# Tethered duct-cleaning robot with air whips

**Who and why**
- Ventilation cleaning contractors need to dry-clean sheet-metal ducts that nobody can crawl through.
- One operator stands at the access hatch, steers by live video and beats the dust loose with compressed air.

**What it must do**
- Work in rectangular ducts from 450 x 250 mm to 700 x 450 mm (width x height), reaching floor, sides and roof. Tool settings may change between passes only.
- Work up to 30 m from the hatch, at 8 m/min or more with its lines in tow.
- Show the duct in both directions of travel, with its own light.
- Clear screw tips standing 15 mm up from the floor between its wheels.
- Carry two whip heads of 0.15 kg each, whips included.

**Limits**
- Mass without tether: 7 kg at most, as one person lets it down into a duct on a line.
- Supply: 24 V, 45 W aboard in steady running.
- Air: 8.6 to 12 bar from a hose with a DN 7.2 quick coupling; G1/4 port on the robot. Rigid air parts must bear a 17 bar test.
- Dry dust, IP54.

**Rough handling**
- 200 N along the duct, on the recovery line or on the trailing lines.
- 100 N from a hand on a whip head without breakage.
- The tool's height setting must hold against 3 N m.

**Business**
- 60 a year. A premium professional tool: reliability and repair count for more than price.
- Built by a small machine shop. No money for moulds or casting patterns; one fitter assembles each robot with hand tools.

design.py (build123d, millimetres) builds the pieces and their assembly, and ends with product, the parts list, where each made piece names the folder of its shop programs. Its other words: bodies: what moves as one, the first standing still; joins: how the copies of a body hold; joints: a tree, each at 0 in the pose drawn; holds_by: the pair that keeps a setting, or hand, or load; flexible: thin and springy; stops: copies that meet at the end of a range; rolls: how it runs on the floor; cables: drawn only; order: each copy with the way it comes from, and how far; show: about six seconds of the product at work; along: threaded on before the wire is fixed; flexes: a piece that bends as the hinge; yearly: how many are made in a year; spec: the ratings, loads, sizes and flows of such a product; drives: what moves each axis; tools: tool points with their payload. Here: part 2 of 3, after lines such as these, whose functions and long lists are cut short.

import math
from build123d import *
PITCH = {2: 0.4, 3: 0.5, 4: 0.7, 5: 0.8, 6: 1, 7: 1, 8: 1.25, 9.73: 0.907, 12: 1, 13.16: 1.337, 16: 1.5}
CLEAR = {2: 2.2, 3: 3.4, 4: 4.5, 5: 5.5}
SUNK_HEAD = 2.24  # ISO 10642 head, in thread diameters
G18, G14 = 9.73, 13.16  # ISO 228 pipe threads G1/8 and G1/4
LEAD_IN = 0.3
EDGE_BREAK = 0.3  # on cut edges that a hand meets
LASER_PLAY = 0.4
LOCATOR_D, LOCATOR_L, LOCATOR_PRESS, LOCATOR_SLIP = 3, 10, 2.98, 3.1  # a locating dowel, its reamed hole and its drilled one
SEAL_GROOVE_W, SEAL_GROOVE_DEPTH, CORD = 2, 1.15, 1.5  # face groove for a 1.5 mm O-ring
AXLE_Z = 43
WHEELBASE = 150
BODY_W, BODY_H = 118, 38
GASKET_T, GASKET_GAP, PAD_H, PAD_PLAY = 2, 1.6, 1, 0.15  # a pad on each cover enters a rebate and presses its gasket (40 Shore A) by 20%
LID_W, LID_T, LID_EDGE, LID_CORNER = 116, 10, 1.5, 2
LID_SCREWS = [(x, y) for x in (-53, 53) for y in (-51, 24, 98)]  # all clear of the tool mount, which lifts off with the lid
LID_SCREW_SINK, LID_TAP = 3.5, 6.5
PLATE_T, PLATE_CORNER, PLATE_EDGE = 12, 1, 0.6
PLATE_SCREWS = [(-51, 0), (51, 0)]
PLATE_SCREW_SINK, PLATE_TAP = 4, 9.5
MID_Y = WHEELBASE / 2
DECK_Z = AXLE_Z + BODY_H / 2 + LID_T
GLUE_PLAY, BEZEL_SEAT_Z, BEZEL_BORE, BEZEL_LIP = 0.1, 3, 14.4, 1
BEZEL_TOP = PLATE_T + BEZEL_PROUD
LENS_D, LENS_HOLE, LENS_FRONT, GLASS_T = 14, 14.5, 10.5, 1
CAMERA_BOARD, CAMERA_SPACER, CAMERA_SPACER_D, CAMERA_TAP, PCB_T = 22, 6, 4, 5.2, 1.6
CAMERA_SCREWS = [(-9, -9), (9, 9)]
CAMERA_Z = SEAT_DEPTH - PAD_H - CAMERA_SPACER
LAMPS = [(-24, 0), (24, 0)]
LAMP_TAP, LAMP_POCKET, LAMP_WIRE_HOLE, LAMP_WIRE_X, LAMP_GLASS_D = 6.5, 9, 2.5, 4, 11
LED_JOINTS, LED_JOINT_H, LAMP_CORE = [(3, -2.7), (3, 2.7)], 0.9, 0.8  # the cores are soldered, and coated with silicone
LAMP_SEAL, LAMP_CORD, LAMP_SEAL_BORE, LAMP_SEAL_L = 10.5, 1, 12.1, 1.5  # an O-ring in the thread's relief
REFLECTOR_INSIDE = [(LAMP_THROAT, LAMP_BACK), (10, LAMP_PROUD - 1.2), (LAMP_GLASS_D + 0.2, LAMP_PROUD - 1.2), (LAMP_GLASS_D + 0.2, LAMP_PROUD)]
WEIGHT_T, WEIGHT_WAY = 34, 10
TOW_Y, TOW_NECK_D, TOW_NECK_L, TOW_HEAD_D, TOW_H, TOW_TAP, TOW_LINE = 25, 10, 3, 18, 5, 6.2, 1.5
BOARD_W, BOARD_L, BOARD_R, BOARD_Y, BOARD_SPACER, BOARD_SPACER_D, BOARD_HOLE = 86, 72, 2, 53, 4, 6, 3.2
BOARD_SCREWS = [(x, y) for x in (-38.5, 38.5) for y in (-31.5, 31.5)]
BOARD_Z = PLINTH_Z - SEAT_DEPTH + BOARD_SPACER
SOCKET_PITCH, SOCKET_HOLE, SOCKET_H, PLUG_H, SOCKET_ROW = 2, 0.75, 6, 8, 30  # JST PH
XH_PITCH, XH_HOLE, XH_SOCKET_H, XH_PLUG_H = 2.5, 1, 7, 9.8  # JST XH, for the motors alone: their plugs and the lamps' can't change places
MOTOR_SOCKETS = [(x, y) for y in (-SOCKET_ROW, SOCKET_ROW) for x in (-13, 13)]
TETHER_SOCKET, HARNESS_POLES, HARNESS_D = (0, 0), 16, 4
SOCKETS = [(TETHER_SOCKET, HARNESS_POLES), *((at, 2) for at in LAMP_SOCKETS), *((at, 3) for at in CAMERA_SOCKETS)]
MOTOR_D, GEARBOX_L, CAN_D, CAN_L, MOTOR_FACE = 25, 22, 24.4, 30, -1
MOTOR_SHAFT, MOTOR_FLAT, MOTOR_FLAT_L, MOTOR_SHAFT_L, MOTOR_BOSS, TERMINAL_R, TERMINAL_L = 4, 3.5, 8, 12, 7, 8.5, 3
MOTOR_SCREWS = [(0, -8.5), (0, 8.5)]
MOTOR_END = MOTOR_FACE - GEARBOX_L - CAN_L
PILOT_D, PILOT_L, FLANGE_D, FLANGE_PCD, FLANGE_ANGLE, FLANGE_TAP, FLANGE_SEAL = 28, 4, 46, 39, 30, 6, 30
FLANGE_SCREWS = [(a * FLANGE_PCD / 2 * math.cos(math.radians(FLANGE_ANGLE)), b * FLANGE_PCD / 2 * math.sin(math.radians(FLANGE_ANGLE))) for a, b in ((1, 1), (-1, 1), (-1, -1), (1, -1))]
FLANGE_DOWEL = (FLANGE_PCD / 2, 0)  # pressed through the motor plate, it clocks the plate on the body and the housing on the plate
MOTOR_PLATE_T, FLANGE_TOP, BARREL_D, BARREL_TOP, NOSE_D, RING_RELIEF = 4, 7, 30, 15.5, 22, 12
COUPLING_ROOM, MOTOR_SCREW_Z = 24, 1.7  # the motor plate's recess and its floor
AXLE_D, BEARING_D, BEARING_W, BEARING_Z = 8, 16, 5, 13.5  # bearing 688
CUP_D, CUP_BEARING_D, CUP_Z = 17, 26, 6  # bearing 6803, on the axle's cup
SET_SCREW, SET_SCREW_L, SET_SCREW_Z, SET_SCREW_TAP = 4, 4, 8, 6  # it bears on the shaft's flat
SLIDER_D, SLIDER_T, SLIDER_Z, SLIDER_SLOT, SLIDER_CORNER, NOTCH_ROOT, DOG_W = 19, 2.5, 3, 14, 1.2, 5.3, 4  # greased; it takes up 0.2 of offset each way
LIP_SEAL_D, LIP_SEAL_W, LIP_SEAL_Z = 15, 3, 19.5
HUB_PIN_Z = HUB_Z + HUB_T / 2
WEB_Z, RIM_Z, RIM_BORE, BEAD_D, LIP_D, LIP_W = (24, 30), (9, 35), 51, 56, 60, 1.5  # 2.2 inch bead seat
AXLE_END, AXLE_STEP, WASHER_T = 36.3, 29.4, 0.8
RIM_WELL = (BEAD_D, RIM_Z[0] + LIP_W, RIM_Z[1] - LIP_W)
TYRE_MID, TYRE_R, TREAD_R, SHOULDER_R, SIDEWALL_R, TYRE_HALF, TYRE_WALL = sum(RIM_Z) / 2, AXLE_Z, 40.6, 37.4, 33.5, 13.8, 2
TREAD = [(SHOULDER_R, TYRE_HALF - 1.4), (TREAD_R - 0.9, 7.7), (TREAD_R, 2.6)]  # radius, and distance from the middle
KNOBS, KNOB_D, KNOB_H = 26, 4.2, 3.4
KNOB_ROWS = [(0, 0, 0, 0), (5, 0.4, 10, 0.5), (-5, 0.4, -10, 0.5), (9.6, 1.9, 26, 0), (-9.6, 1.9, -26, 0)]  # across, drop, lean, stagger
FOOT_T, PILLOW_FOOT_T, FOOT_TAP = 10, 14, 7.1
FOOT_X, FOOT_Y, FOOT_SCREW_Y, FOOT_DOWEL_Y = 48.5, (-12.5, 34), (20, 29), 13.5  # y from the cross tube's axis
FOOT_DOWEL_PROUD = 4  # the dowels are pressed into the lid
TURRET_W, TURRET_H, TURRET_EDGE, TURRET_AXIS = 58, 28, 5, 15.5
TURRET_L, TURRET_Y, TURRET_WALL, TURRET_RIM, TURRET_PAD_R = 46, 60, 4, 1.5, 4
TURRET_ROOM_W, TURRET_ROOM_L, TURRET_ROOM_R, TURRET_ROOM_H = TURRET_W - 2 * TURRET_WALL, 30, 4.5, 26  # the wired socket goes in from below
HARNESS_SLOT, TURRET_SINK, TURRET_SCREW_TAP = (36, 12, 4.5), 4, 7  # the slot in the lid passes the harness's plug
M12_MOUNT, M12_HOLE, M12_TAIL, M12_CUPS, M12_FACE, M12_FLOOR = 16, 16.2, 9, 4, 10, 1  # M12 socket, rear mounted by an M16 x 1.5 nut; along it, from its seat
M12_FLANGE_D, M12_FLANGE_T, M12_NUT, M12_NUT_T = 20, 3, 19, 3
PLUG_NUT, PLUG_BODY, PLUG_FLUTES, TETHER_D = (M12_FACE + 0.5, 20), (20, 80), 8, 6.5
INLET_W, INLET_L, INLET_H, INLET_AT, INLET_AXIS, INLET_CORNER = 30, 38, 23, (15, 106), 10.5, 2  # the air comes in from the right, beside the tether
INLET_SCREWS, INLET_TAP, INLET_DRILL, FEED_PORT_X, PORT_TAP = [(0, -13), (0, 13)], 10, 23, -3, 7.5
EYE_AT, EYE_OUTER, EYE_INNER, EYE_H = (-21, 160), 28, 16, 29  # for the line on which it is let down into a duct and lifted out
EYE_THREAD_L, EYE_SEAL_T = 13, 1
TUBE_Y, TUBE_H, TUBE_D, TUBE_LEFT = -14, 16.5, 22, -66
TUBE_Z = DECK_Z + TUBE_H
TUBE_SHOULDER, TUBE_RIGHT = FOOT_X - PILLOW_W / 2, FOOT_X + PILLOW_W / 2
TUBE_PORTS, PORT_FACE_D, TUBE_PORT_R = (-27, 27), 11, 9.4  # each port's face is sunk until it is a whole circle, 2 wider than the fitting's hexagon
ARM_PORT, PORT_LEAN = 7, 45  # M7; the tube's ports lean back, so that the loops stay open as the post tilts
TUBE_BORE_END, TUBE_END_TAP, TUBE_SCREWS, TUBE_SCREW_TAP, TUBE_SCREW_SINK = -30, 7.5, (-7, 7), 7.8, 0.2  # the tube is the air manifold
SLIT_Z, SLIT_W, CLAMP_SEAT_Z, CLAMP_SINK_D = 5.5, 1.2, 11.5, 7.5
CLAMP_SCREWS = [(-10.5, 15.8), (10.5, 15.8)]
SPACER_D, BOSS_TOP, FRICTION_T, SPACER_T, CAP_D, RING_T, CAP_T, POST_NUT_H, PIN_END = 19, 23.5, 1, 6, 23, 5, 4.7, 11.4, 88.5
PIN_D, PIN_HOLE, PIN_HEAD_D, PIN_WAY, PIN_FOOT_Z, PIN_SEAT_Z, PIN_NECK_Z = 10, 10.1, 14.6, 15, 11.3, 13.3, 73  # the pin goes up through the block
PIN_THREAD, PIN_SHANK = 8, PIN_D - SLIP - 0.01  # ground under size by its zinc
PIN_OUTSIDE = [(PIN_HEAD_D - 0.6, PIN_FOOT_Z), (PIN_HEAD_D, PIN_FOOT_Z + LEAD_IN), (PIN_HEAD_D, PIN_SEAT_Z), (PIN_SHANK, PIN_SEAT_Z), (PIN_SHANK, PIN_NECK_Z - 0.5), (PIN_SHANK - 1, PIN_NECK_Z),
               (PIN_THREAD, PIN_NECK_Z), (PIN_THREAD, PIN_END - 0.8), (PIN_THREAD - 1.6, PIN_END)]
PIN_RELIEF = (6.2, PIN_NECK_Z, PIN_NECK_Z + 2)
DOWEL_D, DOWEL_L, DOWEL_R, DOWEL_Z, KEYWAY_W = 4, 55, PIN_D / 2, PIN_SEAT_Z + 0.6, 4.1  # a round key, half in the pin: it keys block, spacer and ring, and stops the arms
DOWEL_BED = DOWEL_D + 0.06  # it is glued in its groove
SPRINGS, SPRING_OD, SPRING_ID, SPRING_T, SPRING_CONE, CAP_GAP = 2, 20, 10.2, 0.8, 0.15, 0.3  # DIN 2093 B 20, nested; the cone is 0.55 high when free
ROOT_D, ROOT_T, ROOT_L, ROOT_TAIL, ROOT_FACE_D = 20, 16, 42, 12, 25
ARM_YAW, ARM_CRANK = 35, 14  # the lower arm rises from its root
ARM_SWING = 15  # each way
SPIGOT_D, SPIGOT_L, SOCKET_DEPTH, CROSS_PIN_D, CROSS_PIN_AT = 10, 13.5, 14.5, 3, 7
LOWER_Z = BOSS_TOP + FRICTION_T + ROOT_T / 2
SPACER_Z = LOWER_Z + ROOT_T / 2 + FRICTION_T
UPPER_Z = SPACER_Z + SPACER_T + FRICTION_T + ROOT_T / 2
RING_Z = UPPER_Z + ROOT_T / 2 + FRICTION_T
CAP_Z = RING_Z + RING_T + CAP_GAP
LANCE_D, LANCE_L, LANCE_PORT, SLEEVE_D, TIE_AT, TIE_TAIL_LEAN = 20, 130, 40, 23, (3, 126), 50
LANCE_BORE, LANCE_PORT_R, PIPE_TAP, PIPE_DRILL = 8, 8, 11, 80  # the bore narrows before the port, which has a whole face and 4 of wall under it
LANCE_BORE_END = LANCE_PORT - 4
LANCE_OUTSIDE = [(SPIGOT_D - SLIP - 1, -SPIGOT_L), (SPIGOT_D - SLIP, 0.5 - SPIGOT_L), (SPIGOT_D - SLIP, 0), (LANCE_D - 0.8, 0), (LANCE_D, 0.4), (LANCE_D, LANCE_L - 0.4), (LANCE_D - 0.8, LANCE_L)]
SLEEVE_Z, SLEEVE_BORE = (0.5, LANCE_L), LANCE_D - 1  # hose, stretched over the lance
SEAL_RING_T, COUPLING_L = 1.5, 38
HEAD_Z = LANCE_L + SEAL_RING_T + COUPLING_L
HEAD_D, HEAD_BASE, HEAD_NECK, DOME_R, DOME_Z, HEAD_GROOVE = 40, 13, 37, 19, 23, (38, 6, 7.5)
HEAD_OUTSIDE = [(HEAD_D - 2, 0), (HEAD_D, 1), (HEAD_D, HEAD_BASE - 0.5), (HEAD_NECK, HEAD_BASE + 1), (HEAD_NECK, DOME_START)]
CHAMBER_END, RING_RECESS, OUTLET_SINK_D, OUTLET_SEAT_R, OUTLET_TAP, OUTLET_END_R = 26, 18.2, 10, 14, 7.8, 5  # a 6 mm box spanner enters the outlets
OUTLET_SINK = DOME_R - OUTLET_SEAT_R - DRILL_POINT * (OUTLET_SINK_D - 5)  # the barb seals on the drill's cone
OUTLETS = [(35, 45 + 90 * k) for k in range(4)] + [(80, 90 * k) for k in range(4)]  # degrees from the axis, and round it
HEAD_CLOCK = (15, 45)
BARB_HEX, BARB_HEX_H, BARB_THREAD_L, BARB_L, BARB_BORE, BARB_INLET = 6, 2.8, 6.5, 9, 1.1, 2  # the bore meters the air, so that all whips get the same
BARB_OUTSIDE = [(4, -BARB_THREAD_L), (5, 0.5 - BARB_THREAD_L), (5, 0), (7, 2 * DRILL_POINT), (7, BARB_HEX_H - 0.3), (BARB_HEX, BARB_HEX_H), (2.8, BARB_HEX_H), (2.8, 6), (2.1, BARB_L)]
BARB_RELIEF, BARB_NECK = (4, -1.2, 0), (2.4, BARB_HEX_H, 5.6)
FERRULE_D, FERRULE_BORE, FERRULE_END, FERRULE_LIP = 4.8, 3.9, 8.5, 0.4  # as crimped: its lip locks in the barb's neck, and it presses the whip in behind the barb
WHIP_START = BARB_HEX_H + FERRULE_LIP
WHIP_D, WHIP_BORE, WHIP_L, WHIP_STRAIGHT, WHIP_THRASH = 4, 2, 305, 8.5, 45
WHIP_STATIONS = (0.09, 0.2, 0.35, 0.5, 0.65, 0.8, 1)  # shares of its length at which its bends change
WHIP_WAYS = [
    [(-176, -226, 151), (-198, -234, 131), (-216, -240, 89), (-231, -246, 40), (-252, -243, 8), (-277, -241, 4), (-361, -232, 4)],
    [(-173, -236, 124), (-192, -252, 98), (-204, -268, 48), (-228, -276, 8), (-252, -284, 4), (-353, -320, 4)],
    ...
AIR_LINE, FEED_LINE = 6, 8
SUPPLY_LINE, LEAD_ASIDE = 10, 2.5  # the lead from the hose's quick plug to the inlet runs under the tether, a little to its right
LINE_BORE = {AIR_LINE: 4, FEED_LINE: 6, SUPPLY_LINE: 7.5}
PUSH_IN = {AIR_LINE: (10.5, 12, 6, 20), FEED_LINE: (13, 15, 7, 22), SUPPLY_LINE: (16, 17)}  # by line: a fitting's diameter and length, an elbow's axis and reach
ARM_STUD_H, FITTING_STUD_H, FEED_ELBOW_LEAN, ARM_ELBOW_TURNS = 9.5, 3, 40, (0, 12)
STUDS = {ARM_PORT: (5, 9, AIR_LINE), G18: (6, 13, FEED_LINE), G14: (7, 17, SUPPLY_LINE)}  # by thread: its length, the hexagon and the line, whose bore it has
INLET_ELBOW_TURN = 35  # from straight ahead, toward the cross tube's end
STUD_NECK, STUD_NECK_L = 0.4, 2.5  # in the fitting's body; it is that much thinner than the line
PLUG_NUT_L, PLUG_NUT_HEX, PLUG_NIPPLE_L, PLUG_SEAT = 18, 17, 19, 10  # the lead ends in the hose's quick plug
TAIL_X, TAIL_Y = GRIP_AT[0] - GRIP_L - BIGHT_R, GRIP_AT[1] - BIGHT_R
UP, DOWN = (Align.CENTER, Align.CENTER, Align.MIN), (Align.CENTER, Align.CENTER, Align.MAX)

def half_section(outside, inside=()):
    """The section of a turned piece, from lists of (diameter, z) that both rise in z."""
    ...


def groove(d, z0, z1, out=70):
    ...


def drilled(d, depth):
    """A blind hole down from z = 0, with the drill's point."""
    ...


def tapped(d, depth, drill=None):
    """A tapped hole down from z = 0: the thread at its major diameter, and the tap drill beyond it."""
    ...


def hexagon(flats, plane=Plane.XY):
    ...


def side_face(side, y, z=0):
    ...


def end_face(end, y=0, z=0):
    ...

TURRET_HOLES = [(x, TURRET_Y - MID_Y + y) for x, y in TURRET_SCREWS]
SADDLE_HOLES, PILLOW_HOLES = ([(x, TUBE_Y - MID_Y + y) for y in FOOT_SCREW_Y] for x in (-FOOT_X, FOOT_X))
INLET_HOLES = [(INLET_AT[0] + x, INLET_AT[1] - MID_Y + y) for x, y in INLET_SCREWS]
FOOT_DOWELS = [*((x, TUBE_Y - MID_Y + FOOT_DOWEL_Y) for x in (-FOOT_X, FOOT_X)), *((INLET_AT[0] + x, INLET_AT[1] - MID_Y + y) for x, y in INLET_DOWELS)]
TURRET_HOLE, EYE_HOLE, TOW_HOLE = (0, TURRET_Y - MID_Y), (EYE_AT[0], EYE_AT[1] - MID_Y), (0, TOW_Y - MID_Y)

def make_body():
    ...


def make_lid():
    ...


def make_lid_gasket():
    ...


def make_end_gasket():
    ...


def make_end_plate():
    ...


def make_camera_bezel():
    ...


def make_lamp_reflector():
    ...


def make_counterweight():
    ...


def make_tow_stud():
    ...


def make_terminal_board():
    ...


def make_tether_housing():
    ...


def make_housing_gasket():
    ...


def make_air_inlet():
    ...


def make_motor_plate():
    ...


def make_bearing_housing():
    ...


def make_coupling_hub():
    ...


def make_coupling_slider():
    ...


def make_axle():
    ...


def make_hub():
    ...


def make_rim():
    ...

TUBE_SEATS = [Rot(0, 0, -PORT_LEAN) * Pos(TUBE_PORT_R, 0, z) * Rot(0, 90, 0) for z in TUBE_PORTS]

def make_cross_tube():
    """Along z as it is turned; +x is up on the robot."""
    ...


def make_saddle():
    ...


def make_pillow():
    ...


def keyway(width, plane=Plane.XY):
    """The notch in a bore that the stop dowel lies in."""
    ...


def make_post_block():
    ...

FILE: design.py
def make_post_pin():
    with BuildPart() as pin:
        revolve(half_section(PIN_OUTSIDE), Axis.Z)
        revolve(groove(*PIN_RELIEF), Axis.Z, mode=Mode.SUBTRACT)
        with BuildSketch(Plane.XZ.offset(-DOWEL_R)) as bed:  # the dowel's groove, round at floor and ends
            with Locations((0, DOWEL_Z + DOWEL_L / 2)):
                SlotCenterToCenter(DOWEL_L, DOWEL_BED, rotation=90)
        extrude(amount=-PIN_HEAD_D, mode=Mode.SUBTRACT)
        revolve(split(bed.sketch, Plane.YZ, mode=Mode.PRIVATE), Axis((0, DOWEL_R, 0), (0, 0, 1)), mode=Mode.SUBTRACT)
    return pin.part


def disc_profiles(d, t, edge):
    """Outside and inside of a disc on the post's pin."""
    return [(d - 2 * edge, 0), (d, edge), (d, t - edge), (d - 2 * edge, t)], [(PIN_HOLE + 2 * LEAD_IN, 0), (PIN_HOLE, LEAD_IN), (PIN_HOLE, t)]


SPACER_PROFILES, RING_PROFILES = disc_profiles(SPACER_D, SPACER_T, LEAD_IN), disc_profiles(CAP_D, RING_T, 0.6)
CAP_OUTSIDE = [(CAP_D - 0.6, 0), (CAP_D, LEAD_IN), (CAP_D, CAP_T - 1), (CAP_D - 2, CAP_T)]
CAP_RECESS = SPRINGS * SPRING_T + SPRING_CONE - CAP_GAP
CAP_INSIDE = [(SPRING_OD + 0.4, 0), (SPRING_OD + 0.4, CAP_RECESS), (PIN_HOLE, CAP_RECESS), (PIN_HOLE, CAP_T)]


def keyed_disc(profiles):
    with BuildPart() as disc:
        revolve(half_section(*profiles), Axis.Z)
        extrude(keyway(KEYWAY_W), SPACER_T, mode=Mode.SUBTRACT)
    return disc.part


def make_arm_spacer():
    return keyed_disc(SPACER_PROFILES)


def make_pressure_ring():
    return keyed_disc(RING_PROFILES)


def make_spring_cap():
    with BuildPart() as cap:
        revolve(half_section(CAP_OUTSIDE, CAP_INSIDE), Axis.Z)
    return cap.part


def make_friction_washer():
    with BuildPart() as washer:
        with BuildSketch():
            Circle(SPACER_D / 2)
            Circle((PIN_D + LASER_PLAY) / 2, mode=Mode.SUBTRACT)
            add(keyway(DOWEL_D + LASER_PLAY), mode=Mode.SUBTRACT)
        extrude(amount=FRICTION_T)
    return washer.part


# ================================================================ arms
def root_end(crank):
    """The face of an arm root that the lance stands on: z along the lance, x up."""
    return Pos(ROOT_L, 0, 0) * Rot(0, 90 - crank, 0) * Rot(0, 0, 180)


def slot_middle(side):
    """Where the dowel lies in a root's slot, in degrees from the arm."""
    return 180 - side * ARM_YAW


def arm_root(side, crank):
    with BuildPart() as root:
        with Locations(Location((-ROOT_D, 0, 0), (0, 90, 0))):
            Cylinder(ROOT_D / 2, ROOT_L + 2 * ROOT_D, align=UP)
        split(bisect_by=Plane(root_end(crank)), keep=Keep.BOTTOM)
        with BuildSketch():  # the tail is round about the pin
            Circle(ROOT_TAIL)
            Rectangle(2 * ROOT_L, 2 * ROOT_TAIL, align=(Align.MIN, Align.CENTER))
        extrude(amount=ROOT_D, both=True, mode=Mode.INTERSECT)
        for way in (-1, 1):  # friction faces
            with BuildSketch(Plane.XY.offset(way * ROOT_T / 2)):
                with Locations((-ROOT_D / 2, 0)):
                    SlotCenterToCenter(ROOT_D, ROOT_FACE_D)
            extrude(amount=way * ROOT_T, mode=Mode.SUBTRACT)
        Hole(PIN_D / 2)
        chamfer(root.edges().filter_by(GeomType.CIRCLE).filter_by(lambda e: abs(e.radius - PIN_D / 2) < 1e-6), LEAD_IN)
        with BuildSketch():  # the dowel ends the swing at both ends of this slot
            with BuildLine(mode=Mode.PRIVATE) as swing:
                CenterArc((0, 0), DOWEL_R, slot_middle(side) - ARM_SWING, 2 * ARM_SWING)
            SlotArc(swing.wire(), KEYWAY_W)
        extrude(amount=ROOT_D, both=True, mode=Mode.SUBTRACT)
        with Locations(root_end(crank)):
            add(drilled(SPIGOT_D, SOCKET_DEPTH), mode=Mode.SUBTRACT)
            CounterSinkHole(SPIGOT_D / 2, SPIGOT_D / 2 + LEAD_IN, 1, 90)
            with Locations(Location((0, 0, -CROSS_PIN_AT), (0, 90, 0))):
                Hole(CROSS_PIN_D / 2)
    return root.part


def make_upper_root():
    return arm_root(-1, 0)


def make_lower_root():
    return arm_root(1, ARM_CRANK)


def make_lance():
    with BuildPart() as lance:
        revolve(half_section(LANCE_OUTSIDE), Axis.Z)
        with Locations((0, 0, LANCE_L)):
            add(tapped(G14, PIPE_TAP, PIPE_DRILL), mode=Mode.SUBTRACT)
            add(drilled(LANCE_BORE, LANCE_L - LANCE_BORE_END), mode=Mode.SUBTRACT)
        with Locations(Location((LANCE_PORT_R, 0, LANCE_PORT), (0, 90, 0))):
            Cylinder(PORT_FACE_D / 2, LANCE_D, align=UP, mode=Mode.SUBTRACT)
            Cylinder(ARM_PORT / 2, LANCE_PORT_R, align=DOWN, mode=Mode.SUBTRACT)
        with Locations(Location((0, 0, -CROSS_PIN_AT), (0, 90, 0))):
            Hole(CROSS_PIN_D / 2)
    return lance.part


def make_arm_sleeve():
    with BuildPart() as sleeve:
        revolve(groove(SLEEVE_BORE, *SLEEVE_Z, SLEEVE_D), Axis.Z)
        with Locations(Location((0, 0, LANCE_PORT), (0, 90, 0))):
            Cylinder(PORT_FACE_D / 2, SLEEVE_D, align=UP, mode=Mode.SUBTRACT)
    return sleeve.part


OUTLET_SEATS = [Pos(0, 0, DOME_Z) * Rot(0, 0, turn) * Rot(0, lean, 0) * Pos(0, 0, OUTLET_SEAT_R) for lean, turn in OUTLETS]


def make_whip_head():
    with BuildPart() as head:
        with BuildSketch(Plane.XZ):
            with BuildLine():
                base = Polyline((0, DOME_Z + DOME_R), (0, 0), *[(d / 2, z) for d, z in HEAD_OUTSIDE])
                ThreePointArc(base @ 1, (DOME_R, DOME_Z), base @ 0)
            make_face()
        revolve(axis=Axis.Z)
        revolve(groove(*HEAD_GROOVE), Axis.Z, mode=Mode.SUBTRACT)
        chamfer(head.edges().filter_by(GeomType.CIRCLE).filter_by_position(Axis.Z, *HEAD_GROOVE[1:]).group_by(SortBy.RADIUS)[-1], EDGE_BREAK)
        with Locations(Location((0, 0, 0), (180, 0, 0))):
            add(tapped(G14, PIPE_TAP, CHAMBER_END), mode=Mode.SUBTRACT)
            Hole(RING_RECESS / 2, SEAL_RING_T)  # for the sealing ring
        with Locations(*OUTLET_SEATS):
            with Locations((0, 0, DOME_R - OUTLET_SEAT_R + 1)):
                add(drilled(OUTLET_SINK_D, OUTLET_SINK + 1), mode=Mode.SUBTRACT)
            add(tapped(5, OUTLET_TAP, OUTLET_SEAT_R - OUTLET_END_R), mode=Mode.SUBTRACT)
    return head.part


def make_barb():
    with BuildPart() as barb:
        revolve(half_section(BARB_OUTSIDE, [(BARB_BORE, -BARB_THREAD_L), (BARB_BORE, BARB_L)]), Axis.Z)
        revolve(groove(*BARB_RELIEF), Axis.Z, mode=Mode.SUBTRACT)
        revolve(groove(*BARB_NECK), Axis.Z, mode=Mode.SUBTRACT)
        extrude(hexagon(BARB_HEX), BARB_L, both=True, mode=Mode.INTERSECT)
        with Locations(Location((0, 0, -BARB_THREAD_L), (180, 0, 0))):
            add(drilled(BARB_INLET, BARB_THREAD_L + 1), mode=Mode.SUBTRACT)
    return barb.part


# ================================================================ bought parts
def ring(outside, inside, height):
    with BuildPart() as part:
        revolve(groove(inside, 0, height, outside), Axis.Z)
    return part.part


def shank(d, length):
    return [(0.77 * d, -length), (d, 0.12 * d - length)]


def make_cap_screw(d, length):
    head, key = {2: (3.8, 1.5), 3: (5.5, 2.5), 4: (7, 3), 5: (8.5, 4)}[d]  # ISO 4762
    with BuildPart() as screw:
        revolve(half_section([*shank(d, length), (d, 0), (head, 0), (head, 0.9 * d), (0.9 * head, d)]), Axis.Z)
        extrude(hexagon(key, Plane.XY.offset(d)), -0.55 * d, mode=Mode.SUBTRACT)
    return screw.part


def make_sunk_screw(d, length):
    with BuildPart() as screw:  # ISO 10642
        revolve(half_section([*shank(d, length), (d, (1 - SUNK_HEAD) * d / 2), (SUNK_HEAD * d, 0)]), Axis.Z)
        extrude(hexagon({3: 2, 4: 2.5}[d]), -0.44 * d, mode=Mode.SUBTRACT)
    return screw.part


def make_set_screw():
    with BuildPart() as screw:  # ISO 4026
        revolve(half_section([*shank(SET_SCREW, SET_SCREW_L), (SET_SCREW, 0)]), Axis.Z)
        extrude(hexagon(SET_SCREW / 2), -0.4 * SET_SCREW_L, mode=Mode.SUBTRACT)
    return screw.part


def make_board_screw():
    with BuildPart() as screw:  # ISO 7045 M3 x 10
        revolve(half_section([*shank(3, 10), (3, 0), (5.6, 0), (5.6, 1.1), (4.8, 1.9), (3.2, 2.4)]), Axis.Z)
        with Locations(Location((0, 0, 2.4)), Location((0, 0, 2.4), (0, 0, 90))):
            Box(2.8, 0.6, 1.4, align=DOWN, mode=Mode.SUBTRACT)
    return screw.part


def make_wheel_nut():
    with BuildPart() as nut:  # ISO 10511 M4
        revolve(half_section([(6.9, 0), (8.1, 0.4), (8.1, 2.8), (6.9, 3.2), (6.6, 3.2), (5.6, 5)], [(4, 0), (4, 5)]), Axis.Z)
        extrude(hexagon(7), 5, mode=Mode.INTERSECT)
    return nut.part


def make_post_nut():
    with BuildPart() as nut:  # DIN 6926 M8, with a flange and a nylon insert
        revolve(half_section([(15, 0), (15, 7.2), (12.9, 8), (12.2, 8), (12.2, 10), (10.4, POST_NUT_H)], [(PIN_THREAD, 0), (PIN_THREAD, POST_NUT_H)]), Axis.Z)
        extrude(hexagon(13), POST_NUT_H, mode=Mode.INTERSECT)
        revolve(half_section([(17.9, 0), (17.9, 1.6), (12, 3)], [(PIN_THREAD, 0), (PIN_THREAD, 3)]), Axis.Z)
    return nut.part


def make_dowel(d, length):
    with BuildPart() as pin:  # ISO 2338
        Cylinder(d / 2, length, align=UP)
        chamfer(pin.edges().filter_by(GeomType.CIRCLE), d / 10)
    return pin.part


def make_spring_pin():
    with BuildPart() as pin:  # ISO 8752 3 x 16
        Cylinder(CROSS_PIN_D / 2, 16)
        chamfer(pin.edges().filter_by(GeomType.CIRCLE), 0.3)
        Hole(CROSS_PIN_D / 2 - 0.6)
        Box(0.36, CROSS_PIN_D, 16, align=(Align.CENTER, Align.MIN, Align.CENTER), mode=Mode.SUBTRACT)
    return pin.part


def make_o_ring(bore, cord=CORD):
    with BuildPart() as seal:
        Torus((bore + cord) / 2, cord / 2)
    return seal.part


def make_lip_seal():
    with BuildPart() as seal:  # the lip leans outward, against dust
        revolve(half_section([(LIP_SEAL_D - 0.5, 0), (LIP_SEAL_D + 0.2, 0.4), (LIP_SEAL_D + 0.2, LIP_SEAL_W), (LIP_SEAL_D - 1.6, LIP_SEAL_W), (LIP_SEAL_D - 1.6, 1), (AXLE_D + 2.2, 1), (AXLE_D + 2.2, 2.7)],
                             [(AXLE_D + 1.6, 0), (AXLE_D - 0.1, 1.8), (AXLE_D - 0.1, 2.2), (AXLE_D + 1, 2.7)]), Axis.Z)
    return seal.part


def make_disc_spring():
    with BuildPart() as disc:
        revolve(half_section([(SPRING_OD, 0), (SPRING_OD, SPRING_T)], [(SPRING_ID, SPRING_CONE), (SPRING_ID, SPRING_CONE + SPRING_T)]), Axis.Z)
    return disc.part


def make_gearbox():
    with BuildPart() as box:
        with Locations((0, 0, MOTOR_FACE)):
            Cylinder(MOTOR_D / 2, GEARBOX_L, align=DOWN)
            chamfer(box.edges().filter_by(GeomType.CIRCLE), 0.4)
            Cylinder(MOTOR_BOSS / 2, 2.5, align=UP)
            Cylinder(MOTOR_SHAFT / 2 + 0.03, 10, mode=Mode.SUBTRACT)
            with Locations(*MOTOR_SCREWS):
                Cylinder(1.5, 6, align=DOWN, mode=Mode.SUBTRACT)
    return box.part


def make_motor():
    with BuildPart() as motor:
        with Locations((0, 0, MOTOR_END)):
            Cylinder(CAN_D / 2, CAN_L, align=UP)
            fillet(motor.edges().group_by(Axis.Z)[0], 0.8)
            Cylinder(3.2, 2, align=DOWN)  # rear bearing
            with Locations((0, -TERMINAL_R), (0, TERMINAL_R)):
                Box(2.2, 0.5, TERMINAL_L, align=DOWN)
    return motor.part


def make_motor_shaft():
    with BuildPart() as shaft:
        with Locations((0, 0, MOTOR_FACE - 5)):
            Cylinder(MOTOR_SHAFT / 2 - 0.01, MOTOR_SHAFT_L + 5, align=UP)
        chamfer(shaft.edges().group_by(Axis.Z)[-1], LEAD_IN)
        with Locations((MOTOR_FLAT, 0, MOTOR_FACE + MOTOR_SHAFT_L)):
            Box(MOTOR_SHAFT, MOTOR_SHAFT, MOTOR_FLAT_L, align=DOWN, mode=Mode.SUBTRACT)
    return shaft.part


def tyre_room():
    """The section inside a tyre's carcass."""
    bead, side = (RIM_WELL[2] - RIM_WELL[1]) / 2 - TYRE_WALL, TYRE_HALF - TYRE_WALL - 1
    half = [(BEAD_D / 2, bead), (LIP_D / 2, bead), (LIP_D / 2 + 2, side), (SHOULDER_R - 1.5, side), (TREAD_R - TYRE_WALL, side / 2)]
    with BuildSketch(Plane.XZ) as room:
        Polygon(*[(r, TYRE_MID - z) for r, z in half], *[(r, TYRE_MID + z) for r, z in reversed(half)], align=None)
    return room.sketch


def make_tyre():
    bead = (RIM_WELL[2] - RIM_WELL[1]) / 2
    half = [(BEAD_D / 2, bead), (LIP_D / 2, bead), (LIP_D / 2, bead + LIP_W), (SIDEWALL_R - 2, TYRE_HALF - 0.6), (SIDEWALL_R - 1.5, TYRE_HALF), (SIDEWALL_R, TYRE_HALF), (SIDEWALL_R + 0.5, TYRE_HALF - 0.6), *TREAD]
    with BuildPart() as tyre:
        with BuildSketch(Plane.XZ):
            Polygon(*[(r, TYRE_MID - z) for r, z in half], *[(r, TYRE_MID + z) for r, z in reversed(half)], align=None)
        revolve(axis=Axis.Z)
        revolve(tyre_room(), Axis.Z, mode=Mode.SUBTRACT)
        with Locations(*[Rot(0, 0, (k + stagger - 0.25) * 360 / KNOBS) * Pos(TYRE_R - KNOB_H - drop, 0, TYRE_MID + across) * Rot(0, 90 - lean, 0) for across, drop, lean, stagger in KNOB_ROWS for k in range(KNOBS)]):
            Cone(KNOB_D / 2, KNOB_D / 2 - 0.7, KNOB_H, align=UP)
    return tyre.part


def make_tyre_foam():
    with BuildPart() as foam:
        revolve(tyre_room(), Axis.Z)
    return foam.part


def make_glass(d):
    with BuildPart() as glass:
        Cylinder(d / 2, GLASS_T, align=UP)
    return glass.part


def make_led():
    with BuildPart() as led:
        Cylinder(5, PCB_T, align=UP)
        with Locations((LAMP_WIRE_X, 0)):
            Hole(LAMP_WIRE_HOLE / 2)
        with Locations((0, 0, PCB_T)):
            Box(3.4, 3.4, 0.7, align=UP)
            with Locations((0, 0, 0.7)):
                Sphere(1.5)
            with Locations(*LED_JOINTS):
                Sphere(LED_JOINT_H)
    return led.part


def make_camera():
    with BuildPart() as camera:
        with Locations((0, 0, CAMERA_Z)):
            Box(CAMERA_BOARD, CAMERA_BOARD, PCB_T, align=DOWN)
            Box(LENS_D, LENS_D, 4, align=UP)  # lens holder, M12 x 0.5
            Cylinder(LENS_D / 2 - 0.1, LENS_FRONT - CAMERA_Z, align=UP)
            Box(7, 4, PCB_T + 3, align=DOWN)  # three-pole socket
            with Locations(*CAMERA_SCREWS):
                Hole(CLEAR[2] / 2)
        with Locations((0, 0, LENS_FRONT)):
            CounterSinkHole(3, 5, 1.5, 120)
    return camera.part


def make_board_socket(poles):
    width = SOCKET_PITCH * poles + 1.9
    with BuildPart() as socket:  # JST PH, top entry
        with Locations((0, -0.55)):
            Box(width, 4.5, SOCKET_H, align=UP)
            with Locations((0, 0, 1.5)):
                Box(width - 1, 3.5, SOCKET_H, align=UP, mode=Mode.SUBTRACT)
                Box(SOCKET_PITCH, 3, SOCKET_H, align=(Align.CENTER, Align.MIN, Align.MIN), mode=Mode.SUBTRACT)  # keyway
        with GridLocations(SOCKET_PITCH, 0, poles, 1):
            Box(0.5, 0.5, 3.4, align=DOWN)
    return socket.part


def make_board_plug(poles):
    with BuildPart() as plug:
        with Locations((0, -0.55, 1.5)):
            Box(SOCKET_PITCH * poles + 0.94, 3.54, PLUG_H - 1.5, align=UP)
            Box(SOCKET_PITCH - 0.2, 2.2, PLUG_H - 1.5, align=(Align.CENTER, Align.MIN, Align.MIN))  # key
    return plug.part


def make_motor_socket():
    with BuildPart() as socket:  # JST XH, two poles, top entry
        with Locations((0, -0.525)):
            Box(XH_PITCH + 4.9, 5.75, XH_SOCKET_H, align=UP)
            with Locations((0, 0, 2)):
                Box(XH_PITCH + 3.3, 4.15, XH_SOCKET_H, align=UP, mode=Mode.SUBTRACT)
                with GridLocations(XH_PITCH + 1, 0, 2, 1):  # keyways
                    Box(1.2, 3, XH_SOCKET_H, align=(Align.CENTER, Align.MIN, Align.MIN), mode=Mode.SUBTRACT)
        with GridLocations(XH_PITCH, 0, 2, 1):
            Box(0.64, 0.64, 3.4, align=DOWN)
    return socket.part


def make_motor_plug():
    with BuildPart() as plug:
        with Locations((0, -0.525, 2)):
            Box(XH_PITCH + 3.34, 4.19, XH_PLUG_H - 2, align=UP)
            with GridLocations(XH_PITCH + 1, 0, 2, 1):  # keys
                Box(1, 2.8, XH_PLUG_H - 2, align=(Align.CENTER, Align.MIN, Align.MIN))
    return plug.part

def make_tether_socket():
    with BuildPart() as socket:  # M12 A, 17 poles; it seals on a rubber ring in its flange
        revolve(half_section([(8, -M12_TAIL - M12_CUPS), (8, -M12_TAIL), (M12_MOUNT, -M12_TAIL), (M12_MOUNT, -M12_FLANGE_T), (M12_FLANGE_D, -M12_FLANGE_T), (M12_FLANGE_D, 0), (M12_MOUNT, 0),
                              (M12_MOUNT, M12_FACE - 0.4), (M12_MOUNT - 0.8, M12_FACE)]), Axis.Z)
        revolve(groove(8.4, M12_FLOOR, M12_FACE, 12), Axis.Z, mode=Mode.SUBTRACT)
    return socket.part


def make_socket_nut():
    with BuildPart() as nut:
        extrude(hexagon(M12_NUT), M12_NUT_T)
        Hole(M12_MOUNT / 2)
    return nut.part


def make_tether_nut():
    start, end = PLUG_NUT
    with BuildPart() as nut:
        revolve(half_section([(11, M12_FLOOR + 0.5), (12, M12_FLOOR + 1), (12, start), (14, start), (14.6, start + 0.5), (14.6, end - 0.5), (14, end)], [(10.1, M12_FLOOR + 0.5), (10.1, end)]), Axis.Z)
        with PolarLocations(7.3, 18), Locations((0, 0, sum(PLUG_NUT) / 2)):
            Box(0.6, 0.8, 5, mode=Mode.SUBTRACT)
    return nut.part


def make_tether_plug():
    start, end = PLUG_BODY
    ribs = [point for z in (end - 17, end - 12, end - 7) for point in ((12, z), (15, z + 1), (15, z + 3), (12, z + 4))]
    with BuildPart() as plug:
        revolve(half_section([(10, M12_FLOOR), (10, start), (11, start), (13, start + 12), (14, start + 26), (14, end - 18), *ribs, (8.5, end)]), Axis.Z)
        with PolarLocations(7.7, PLUG_FLUTES), Locations((0, 0, start + 12)):  # grip
            Cylinder(1.5, end - start - 32, align=UP, mode=Mode.SUBTRACT)
        with Locations((0, 0, M12_FACE)):  # the cup round the pins
            Cylinder(4.35, M12_FACE - M12_FLOOR, align=DOWN, mode=Mode.SUBTRACT)
        with Locations((0, 0, end)):
            Cylinder(TETHER_D / 2, 10, align=DOWN, mode=Mode.SUBTRACT)
    return plug.part


def make_eye_bolt():
    wire = (EYE_OUTER - EYE_INNER) / 2
    with BuildPart() as bolt:
        revolve(half_section([*shank(6, EYE_THREAD_L), (6, 0), (17, 0), (17, 2), (4, 5)]), Axis.Z)
        with Locations(Location((0, 0, EYE_H - EYE_OUTER / 2), (0, 90, 0))):
            Torus((EYE_OUTER - wire) / 2, wire / 2)
    return bolt.part


def make_fitting_stud(d, height):
    length, flats, line = STUDS[d]
    neck = line - STUD_NECK + 0.04
    with BuildPart() as stud:  # it seals on a ring under its hexagon
        extrude(hexagon(flats), height)
        revolve(half_section([(d - 1, -length), (d, 0.5 - length), (d, 0), (neck, 0), (neck, height + STUD_NECK_L)]), Axis.Z)
        Hole(LINE_BORE[line] / 2)
    return stud.part


def make_fitting_body(line):
    d, length, *_ = PUSH_IN[line]
    with BuildPart() as body:
        revolve(half_section([(line + 2, 0), (line + 2, 2), (d, 3.5), (d, length - 2.5), (line + 2, length - 2), (line + 2, length - 1), (d - 1, length - 1), (d - 1, length)],
                             [(line - STUD_NECK, 0), (line - STUD_NECK, STUD_NECK_L), (line + 0.2, STUD_NECK_L), (line + 0.2, length)]), Axis.Z)
    return body.part


def make_elbow_body(line):
    d, _, axis, reach = PUSH_IN[line]
    r, bore = line / 2 + 1.5, LINE_BORE[line] / 2
    with BuildPart() as body:
        Cylinder(r, axis + r, align=UP)
        fillet(body.edges().group_by(Axis.Z)[-1], 2.5)
        with Locations(Location((0, 0, axis), (0, 90, 0))):
            Cylinder(r - 0.5, reach, align=UP)
            with Locations((0, 0, 6)):
                Cylinder(d / 2, reach - 8.5, align=UP)
            with Locations((0, 0, reach)):  # release collar
                Cylinder(d / 2 - 0.5, 1, align=DOWN)
                Cylinder(line / 2 + 0.1, reach - 6, align=DOWN, mode=Mode.SUBTRACT)
            Cylinder(bore, reach, align=UP, mode=Mode.SUBTRACT)
        Cylinder(bore + 0.2, axis + bore + 0.5, align=UP, mode=Mode.SUBTRACT)
        Cylinder((line - STUD_NECK) / 2, STUD_NECK_L, align=UP, mode=Mode.SUBTRACT)
    return body.part


def make_coupler():
    with BuildPart() as coupler:  # G1/4 male, with a sliding sleeve
        revolve(half_section([(12, -10), (G14, -9.3), (G14, 0), (16.5, 0), (18.6, 1), (18.6, 8), (15.5, 9), (15.5, 11), (17.5, 12), (17.5, 19), (16.5, 20), (16.5, 21), (17.5, 22), (17.5, 29), (16.5, 30)],
                             [(6.5, -10), (6.5, 15), (8, 15), (8, 30)]), Axis.Z)
        extrude(hexagon(17.6), COUPLING_L, both=True, mode=Mode.INTERSECT)
    return coupler.part


def make_coupler_plug():
    with BuildPart() as plug:  # G1/4 male; z = 0 is the face of its hexagon
        revolve(half_section([(12, -9), (G14, -8.3), (G14, 0), (16.5, 0), (18.6, 1), (18.6, 6.5), (16.5, 7.5), (8, 7.5), (8, 14), (6.6, 15), (6.6, 17), (8, 18), (8, 22), (7, 23)], [(5, -9), (5, 23)]), Axis.Z)
        extrude(hexagon(17), COUPLING_L, both=True, mode=Mode.INTERSECT)
    return plug.part


def make_inlet_plug():
    nipple = [(12, 0), (12, 6), (9.4, 7), (9.4, 9.5), (12, 10.5), (12, 12.5), (10, 14), (10, PLUG_NIPPLE_L - 0.5), (9, PLUG_NIPPLE_L)]
    with BuildPart() as plug:  # DN 7.2, with a union nut for the lead, which goes in from z = 0
        revolve(half_section([(14, 0), (18.6, 2.5), (18.6, 9.5), (16.5, 10.5), (16.5, 11.5), (18.6, 12.5), (18.6, PLUG_NUT_L - 1), (16.5, PLUG_NUT_L), *[(d, PLUG_NUT_L + z) for d, z in nipple]],
                             [(SUPPLY_LINE + 0.2, 0), (SUPPLY_LINE + 0.2, PLUG_SEAT), (7.2, PLUG_SEAT), (7.2, PLUG_NUT_L + PLUG_NIPPLE_L)]), Axis.Z)
        extrude(hexagon(PLUG_NUT_HEX), PLUG_NUT_L + PLUG_NIPPLE_L, mode=Mode.INTERSECT)
    return plug.part


def make_cable_tie(tail=0):
    with BuildPart() as tie:
        revolve(groove(SLEEVE_D, -1.8, 1.8, SLEEVE_D + 2.4), Axis.Z)
        with Locations((SLEEVE_D / 2 + 0.2, 0)):
            Box(4.6, 6.4, 6.2, align=(Align.MIN, Align.CENTER, Align.CENTER))
            if tail:
                with Locations(Location((3, 0, 0), (0, 0, TIE_TAIL_LEAN))):
                    Box(tail, 1.2, 3.6, align=(Align.MIN, Align.CENTER, Align.CENTER))
    return tie.part


def make_ferrule():
    with BuildPart() as ferrule:
        revolve(groove(BARB_NECK[0], BARB_HEX_H, WHIP_START, FERRULE_D), Axis.Z)
        revolve(groove(FERRULE_BORE, WHIP_START, FERRULE_END, FERRULE_D), Axis.Z)
    return ferrule.part


def knee(start, leaving, end, arriving):
    """Where two tangent arcs meet that lead from one point and direction to another."""
    chord, spread = end - start, 2 * (1 - leaving.dot(arriving))
    along = chord.dot(leaving + arriving)
    return (start + end + (leaving - arriving) * (math.sqrt(along ** 2 + spread * chord.dot(chord)) - along) / spread) / 2


def make_whip(seat, way):
    """A whip as it hangs from the barb at that seat; its origin is the seat."""
    points = [(seat.inverse() * Pos(*point)).position for point in way]
    with BuildLine() as line:
        last = Line((0, 0, WHIP_START), (0, 0, WHIP_START + WHIP_STRAIGHT))
        hang = Spline(last @ 1, *points, tangents=[(0, 0, 1), (points[-1] - points[-2]).normalized()], tangent_scalars=[1, 1], mode=Mode.PRIVATE)
        for share in WHIP_STATIONS:
            at = min(1, share * (WHIP_L - WHIP_STRAIGHT) / hang.length)
            for end in (knee(last @ 1, last % 1, hang @ at, hang % at), hang @ at):
                last = TangentArc(last @ 1, end, tangent=last % 1)
    with BuildPart() as whip:
        with BuildSketch(Plane.XY.offset(WHIP_START)):
            Circle(WHIP_D / 2)
            Circle(WHIP_BORE / 2, mode=Mode.SUBTRACT)
        sweep(path=line.wire())
    return whip.part


# ================================================================ places
FLIP = Rot(180, 0, 0)
BODY = Pos(0, MID_Y, AXLE_Z)
LID = BODY * Pos(0, 0, BODY_H / 2)
CORNERS = [(side, y) for y in (0, WHEELBASE) for side in (-1, 1)]
DRIVES = [side_face(side, y, AXLE_Z).location for side, y in CORNERS]
SHAFTS = [drive * Rot(0, 0, 180) for drive in DRIVES]  # the flat and its set screw face away from the flange's dowel
BODY_ENDS = [end_face(end, MID_Y, AXLE_Z).location for end in (-1, 1)]
ENDS = [BODY_ENDS[0], BODY_ENDS[1] * Pos(0, 0, WEIGHT_T)]  # the far end repeats the near one
GASKET = Pos(0, 0, -PAD_H - (GASKET_GAP + GASKET_T) / 2)
TOW = BODY * Pos(*TOW_HOLE, -BODY_H / 2) * FLIP
LAMP_PLACES = [end * Pos(x, y) * Rot(0, 0, 180 * (x < 0)) for end in ENDS for x, y in LAMPS]
BOARD = Pos(0, BOARD_Y, BOARD_Z)
SOCKET_PLACES = [BOARD * Pos(*at, PCB_T) for at, _ in SOCKETS]
MOTOR_SOCKET_PLACES = [BOARD * Pos(*at, PCB_T) for at in MOTOR_SOCKETS]
TURRET = Pos(0, TURRET_Y, DECK_Z)
TETHER = TURRET * Pos(TURRET_ROOM_W / 2, 0, TURRET_AXIS) * Rot(0, 90, 0)
INLET = Pos(*INLET_AT, DECK_Z)
POST = Pos(0, TUBE_Y, TUBE_Z)
TUBE = POST * Rot(0, 90, 0) * Rot(0, 0, 180)
SUPPLY_PORT = INLET * Pos(INLET_W / 2, 0, INLET_AXIS) * Rot(0, 90, 0)
INLET_ELBOW = INLET * Pos(FEED_PORT_X, 0, INLET_H) * Rot(0, 0, INLET_ELBOW_TURN - 90)
QUICK_PLUG = Pos(TAIL_X, TAIL_Y, PLUG_NUT_HEX / 2) * Rot(90, 0, 90)
FITTINGS = [TUBE * seat for seat in TUBE_SEATS]
FEED_ELBOW = TUBE * Pos(0, 0, TUBE_RIGHT) * Rot(0, 0, -FEED_ELBOW_LEAN)
ROOTS = [POST * Pos(0, 0, z) * Rot(0, 0, side * ARM_YAW - 90) for side, z in ((-1, UPPER_Z), (1, LOWER_Z))]
LANCES = [root * root_end(crank) for root, crank in zip(ROOTS, (0, ARM_CRANK))]
ARM_ELBOWS = [lance * Pos(LANCE_PORT_R, 0, LANCE_PORT) * Rot(0, 90, 0) * Rot(0, 0, turn) for lance, turn in zip(LANCES, ARM_ELBOW_TURNS)]
HEADS = [lance * Pos(0, 0, HEAD_Z) * Rot(0, 0, clock) for lance, clock in zip(LANCES, HEAD_CLOCK)]
BARBS = [head * seat for head in HEADS for seat in OUTLET_SEATS]

if __name__ == "__main__":
    m2_cap, m3_cap, m4_cap, m4_foot, m4_long, m5_cap, m5_long = (make_cap_screw(*size) for size in ((2, 12), (3, 12), (4, 12), (4, 16), (4, 20), (5, 16), (5, 50)))
    m3_sunk, m4_sunk, board_screw, locator = make_sunk_screw(3, 8), make_sunk_screw(4, 12), make_board_screw(), make_dowel(LOCATOR_D, LOCATOR_L)
    end_plate, end_gasket, bezel, reflector, camera, led = make_end_plate(), make_end_gasket(), make_camera_bezel(), make_lamp_reflector(), make_camera(), make_led()
    window, lamp_glass, camera_spacer, board_spacer = make_glass(LENS_D), make_glass(LAMP_GLASS_D), ring(CAMERA_SPACER_D, CLEAR[2], CAMERA_SPACER), ring(BOARD_SPACER_D, BOARD_HOLE, BOARD_SPACER)
    lamp_ring, disc_spring, ferrule = make_o_ring(LAMP_SEAL, LAMP_CORD), make_disc_spring(), make_ferrule()
    sockets, plugs = ({poles: make(poles) for poles in (2, 3, HARNESS_POLES)} for make in (make_board_socket, make_board_plug))
    motor_socket, motor_plug = make_motor_socket(), make_motor_plug()
    gearbox, motor, motor_shaft, motor_plate, housing, axle = make_gearbox(), make_motor(), make_motor_shaft(), make_motor_plate(), make_bearing_housing(), make_axle()
    inner_ring, outer_ring, lip_seal, flange_ring = ring(10.6, AXLE_D, BEARING_W), ring(BEARING_D, 11, BEARING_W), make_lip_seal(), make_o_ring(FLANGE_SEAL)
    cup_inner_ring, cup_outer_ring, coupling_hub, slider, set_screw = ring(19.9, CUP_D, BEARING_W), ring(CUP_BEARING_D, 20.4, BEARING_W), make_coupling_hub(), make_coupling_slider(), make_set_screw()
    hub, hub_pin, rim, tyre, foam, wheel_washer, wheel_nut = make_hub(), make_dowel(2, 10), make_rim(), make_tyre(), make_tyre_foam(), ring(9, 4.3, WASHER_T), make_wheel_nut()
    friction_washer, lance, spring_pin, sleeve, tie = make_friction_washer(), make_lance(), make_spring_pin(), make_arm_sleeve(), make_cable_tie()
    fitting_stud, fitting_body, elbow_stud, elbow_body = make_fitting_stud(ARM_PORT, FITTING_STUD_H), make_fitting_body(AIR_LINE), make_fitting_stud(ARM_PORT, ARM_STUD_H), make_elbow_body(AIR_LINE)
    feed_stud, feed_body = make_fitting_stud(G18, FITTING_STUD_H), make_elbow_body(FEED_LINE)
    seal_ring, coupler, coupler_plug, head, barb = ring(18, 13.3, SEAL_RING_T), make_coupler(), make_coupler_plug(), make_whip_head(), make_barb()
    whips = [seat * make_whip(seat, way) for seat, way in zip(BARBS, WHIP_WAYS)]
    assembly = Compound(children=[
        BODY * make_body(),  # Body-1
        LID * make_lid(),  # Lid-1
        LID * GASKET * make_lid_gasket(),  # Lid gasket-1
        *[LID * Pos(x, y, LID_T - LID_SCREW_SINK) * m3_cap for x, y in LID_SCREWS],  # Lid screw
        BODY_ENDS[1] * make_counterweight(),  # Counterweight-1
        *[ENDS[1] * Pos(x, y, PLATE_T - PLATE_SCREW_SINK) * m5_long for x, y in PLATE_SCREWS],  # Weight screw
        TOW * make_tow_stud(),  # Tow stud-1
        TOW * Pos(0, 0, TOW_H) * make_sunk_screw(4, 10),  # Tow screw-1
        *[BOARD * Pos(x, y, -BOARD_SPACER) * board_spacer for x, y in BOARD_SCREWS],  # Board spacer
        BOARD * make_terminal_board(),  # Terminal board-1
        *[BOARD * Pos(x, y, PCB_T) * board_screw for x, y in BOARD_SCREWS],  # Board screw
        SOCKET_PLACES[0] * sockets[HARNESS_POLES],  # Harness socket-1
        SOCKET_PLACES[0] * plugs[HARNESS_POLES],  # Harness plug-1
        *[place * motor_socket for place in MOTOR_SOCKET_PLACES],  # Motor socket
        *[place * motor_plug for place in MOTOR_SOCKET_PLACES],  # Motor plug
        *[place * sockets[2] for place in SOCKET_PLACES[1:5]],  # Two-pole socket
        *[place * plugs[2] for place in SOCKET_PLACES[1:5]],  # Two-pole plug
        *[place * sockets[3] for place in SOCKET_PLACES[5:]],  # Three-pole socket
        *[place * plugs[3] for place in SOCKET_PLACES[5:]],  # Three-pole plug
        *[end * end_plate for end in ENDS],  # End plate
        *[end * GASKET * end_gasket for end in (*ENDS, BODY_ENDS[1])],  # End gasket
        *[ENDS[0] * Pos(x, y, PLATE_T - PLATE_SCREW_SINK) * m5_cap for x, y in PLATE_SCREWS],  # Plate screw
        *[end * bezel for end in ENDS],  # Camera bezel
        *[end * Pos(0, 0, BEZEL_TOP - BEZEL_LIP - GLASS_T) * window for end in ENDS],  # Camera window
        *[end * camera for end in ENDS],  # Camera
        *[end * Pos(x, y, CAMERA_Z) * camera_spacer for end in ENDS for x, y in CAMERA_SCREWS],  # Camera spacer
        *[end * Pos(x, y, CAMERA_Z - PCB_T) * FLIP * m2_cap for end in ENDS for x, y in CAMERA_SCREWS],  # Camera screw
        *[place * Pos(0, 0, PLATE_T - LAMP_POCKET) * led for place in LAMP_PLACES],  # LED
        *[place * Pos(0, 0, PLATE_T) * reflector for place in LAMP_PLACES],  # Lamp reflector
        *[place * Pos(0, 0, PLATE_T - LAMP_SEAL_L / 2) * lamp_ring for place in LAMP_PLACES],  # Lamp O-ring
        *[place * Pos(0, 0, PLATE_T + REFLECTOR_INSIDE[1][1]) * lamp_glass for place in LAMP_PLACES],  # Lamp glass
        *[drive * gearbox for drive in DRIVES],  # Gearbox
        *[drive * motor for drive in DRIVES],  # Motor
        *[shaft * motor_shaft for shaft in SHAFTS],  # Motor shaft
        *[drive * motor_plate for drive in DRIVES],  # Motor plate
        *[drive * Pos(x, y, MOTOR_SCREW_Z) * m3_sunk for drive in DRIVES for x, y in MOTOR_SCREWS],  # Motor screw
        *[drive * Pos(*FLANGE_DOWEL, FLANGE_TOP - LOCATOR_L) * locator for drive in DRIVES],  # Flange dowel
        *[drive * Pos(0, 0, z + SEAL_GROOVE_DEPTH / 2) * flange_ring for drive in DRIVES for z in (0, MOTOR_PLATE_T)],  # Flange O-ring
        *[drive * housing for drive in DRIVES],  # Bearing housing
        *[drive * Pos(x, y, FLANGE_TOP) * m3_cap for drive in DRIVES for x, y in FLANGE_SCREWS],  # Flange screw
        *[shaft * coupling_hub for shaft in SHAFTS],  # Coupling hub
        *[shaft * Pos(MOTOR_FLAT - MOTOR_SHAFT / 2 + SET_SCREW_L, 0, SET_SCREW_Z) * Rot(0, 90, 0) * set_screw for shaft in SHAFTS],  # Set screw
        *[drive * Pos(0, 0, SLIDER_Z) * slider for drive in DRIVES],  # Coupling slider
        *[drive * Pos(0, 0, CUP_Z) * cup_inner_ring for drive in DRIVES],  # Cup bearing inner ring
        *[drive * Pos(0, 0, CUP_Z) * cup_outer_ring for drive in DRIVES],  # Cup bearing outer ring
        *[drive * Pos(0, 0, BEARING_Z) * inner_ring for drive in DRIVES],  # Bearing inner ring
        *[drive * Pos(0, 0, BEARING_Z) * outer_ring for drive in DRIVES],  # Bearing outer ring
        *[drive * Pos(0, 0, LIP_SEAL_Z) * lip_seal for drive in DRIVES],  # Lip seal
        *[drive * axle for drive in DRIVES],  # Axle
        *[drive * hub for drive in DRIVES],  # Hub
        *[drive * Pos(-5, 0, HUB_PIN_Z) * Rot(0, 90, 0) * hub_pin for drive in DRIVES],  # Hub pin
        *[drive * rim for drive in DRIVES],  # Rim
        *[drive * foam for drive in DRIVES],  # Tyre foam
        *[drive * tyre for drive in DRIVES],  # Tyre
        *[drive * Pos(0, 0, WEB_Z[1]) * wheel_washer for drive in DRIVES],  # Wheel washer
        *[drive * Pos(0, 0, WEB_Z[1] + WASHER_T) * wheel_nut for drive in DRIVES],  # Wheel nut
        TURRET * make_tether_housing(),  # Tether housing-1
        TURRET * GASKET * make_housing_gasket(),  # Housing gasket-1
        *[LID * Pos(x, y, TURRET_SINK - PAD_H) * FLIP * m3_cap for x, y in TURRET_HOLES],  # Housing screw
        TETHER * make_tether_socket(),  # Tether socket-1
        TETHER * Pos(0, 0, TURRET_WALL) * make_socket_nut(),  # Socket nut-1
        TETHER * make_tether_nut(),  # Tether plug nut-1
        TETHER * make_tether_plug(),  # Tether plug-1
        Pos(*EYE_AT, DECK_Z) * ring(11, 6.7, EYE_SEAL_T),  # Eye seal-1
        Pos(*EYE_AT, DECK_Z + EYE_SEAL_T) * make_eye_bolt(),  # Tether eye-1
        INLET * make_air_inlet(),  # Air inlet-1
        QUICK_PLUG * make_inlet_plug(),  # Inlet plug-1
        SUPPLY_PORT * make_fitting_stud(G14, FITTING_STUD_H),  # Inlet fitting stud-1
        SUPPLY_PORT * Pos(0, 0, FITTING_STUD_H) * make_fitting_body(SUPPLY_LINE),  # Inlet fitting body-1
        *[LID * Pos(x, y, LID_T + FOOT_DOWEL_PROUD - LOCATOR_L) * locator for x, y in FOOT_DOWELS],  # Foot dowel
        *[LID * Pos(x, y, LID_T + FOOT_T) * m4_foot for x, y in SADDLE_HOLES + INLET_HOLES],  # Foot screw
        *[LID * Pos(x, y, LID_T + PILLOW_FOOT_T) * m4_long for x, y in PILLOW_HOLES],  # Pillow screw
        POST * Pos(-FOOT_X, 0, 0) * make_saddle(),  # Saddle-1
        POST * Pos(FOOT_X, 0, 0) * make_pillow(),  # Pillow-1
        TUBE * make_cross_tube(),  # Cross tube-1
        *[POST * Pos(x - FOOT_X, 0, TUBE_SCREW_SINK - TUBE_H) * FLIP * m4_sunk for x in TUBE_SCREWS],  # Tube screw
        *[place * fitting_stud for place in FITTINGS],  # Fitting stud
        *[place * Pos(0, 0, FITTING_STUD_H) * fitting_body for place in FITTINGS],  # Fitting body
        *[place * feed_stud for place in (FEED_ELBOW, INLET_ELBOW)],  # Feed elbow stud
        *[place * Pos(0, 0, FITTING_STUD_H) * feed_body for place in (FEED_ELBOW, INLET_ELBOW)],  # Feed elbow body
        POST * make_post_block(),  # Post block-1
        *[POST * Pos(x, y, CLAMP_SEAT_Z) * m4_cap for x, y in CLAMP_SCREWS],  # Clamp screw
        POST * make_post_pin(),  # Post pin-1
        POST * Pos(0, DOWEL_R, DOWEL_Z) * make_dowel(DOWEL_D, DOWEL_L),  # Stop dowel-1
        *[POST * Pos(0, 0, z) * friction_washer for z in (BOSS_TOP, SPACER_Z - FRICTION_T, SPACER_Z + SPACER_T, RING_Z - FRICTION_T)],  # Friction washer
        POST * Pos(0, 0, SPACER_Z) * make_arm_spacer(),  # Arm spacer-1
        POST * Pos(0, 0, RING_Z) * make_pressure_ring(),  # Pressure ring-1
        *[POST * Pos(0, 0, RING_Z + RING_T + k * SPRING_T) * disc_spring for k in range(SPRINGS)],  # Disc spring
        POST * Pos(0, 0, CAP_Z) * make_spring_cap(),  # Spring cap-1
        POST * Pos(0, 0, CAP_Z + CAP_T) * make_post_nut(),  # Post nut-1
        ROOTS[0] * make_upper_root(),  # Upper root-1
        ROOTS[1] * make_lower_root(),  # Lower root-1
        *[place * lance for place in LANCES],  # Lance
        *[place * Pos(0, 0, -CROSS_PIN_AT) * Rot(0, 90, 0) * spring_pin for place in LANCES],  # Spring pin
        *[place * sleeve for place in LANCES],  # Arm sleeve
        *[LANCES[n] * Pos(0, 0, TIE_AT[k]) * Rot(0, 0, turn) * tie for n, k, turn in ((0, 0, 90), (0, 1, 50), (1, 0, 90))],  # Cable tie
        LANCES[1] * Pos(0, 0, TIE_AT[1]) * Rot(0, 0, -40) * make_cable_tie(22),  # Long cable tie-1
        *[place * elbow_stud for place in ARM_ELBOWS],  # Arm elbow stud
        *[place * Pos(0, 0, ARM_STUD_H) * elbow_body for place in ARM_ELBOWS],  # Arm elbow body
        *[place * seal_ring for place in (*(lance_place * Pos(0, 0, LANCE_L) for lance_place in LANCES), *HEADS)],  # Sealing ring
        *[place * Pos(0, 0, LANCE_L + SEAL_RING_T) * coupler for place in LANCES],  # Coupler
        *[place * FLIP * coupler_plug for place in HEADS],  # Coupler plug
        *[place * head for place in HEADS],  # Whip head
        *[place * barb for place in BARBS],  # Barb
        *[place * ferrule for place in BARBS],  # Ferrule
        whips[0],  # Left whip A-1
        whips[1],  # Left whip B-1
        whips[2],  # Left whip C-1
        whips[3],  # Left whip D-1
        whips[4],  # Left whip E-1
        whips[5],  # Left whip F-1
        whips[6],  # Left whip G-1
        whips[7],  # Left whip H-1
        whips[8],  # Right whip A-1
        whips[9],  # Right whip B-1
        whips[10],  # Right whip C-1
        whips[11],  # Right whip D-1
        whips[12],  # Right whip E-1
        whips[13],  # Right whip F-1
        whips[14],  # Right whip G-1
        whips[15],  # Right whip H-1
    ])


# ================================================================ product
def copies(piece, numbers):
    return [f"{piece}-{n}" for n in numbers]


def pair(piece, n):
    """The two copies of a piece that belong to the nth drive, end or arm."""
    return copies(piece, (2 * n - 1, 2 * n))


def point(place, *at):
    return [round(v, 3) for v in (place * Pos(*at)).position]


def heading(place, *along):
    return [round(v, 5) for v in (place * Pos(*along)).position - place.position]


def thread(male, d, start, end):
    return {"male": male, "d": d, "pitch": PITCH[d], "from": list(start), "to": list(end)}


def made(name, material, finish, **more):
    return {name: {"folder": name.lower().replace(" ", "_"), "material": material, "finish": finish, **more}}


def bought(name, unit, material, finish, grams, **more):
    return {name: {"bought": unit, "material": material, "finish": finish, "grams": grams, **more}}


def put(names, way=None, travel=30):
    return {"put": [names] if isinstance(names, str) else names, **({"from": list(way), "travel": travel} if way else {})}


def against(way):
    return [-v for v in way]


ALUMINIUM, STAINLESS, BLACK, GREY = "aluminium 6061-T6", "stainless steel 303", "#26272b anodised aluminium", "#4a4448 anodised aluminium"
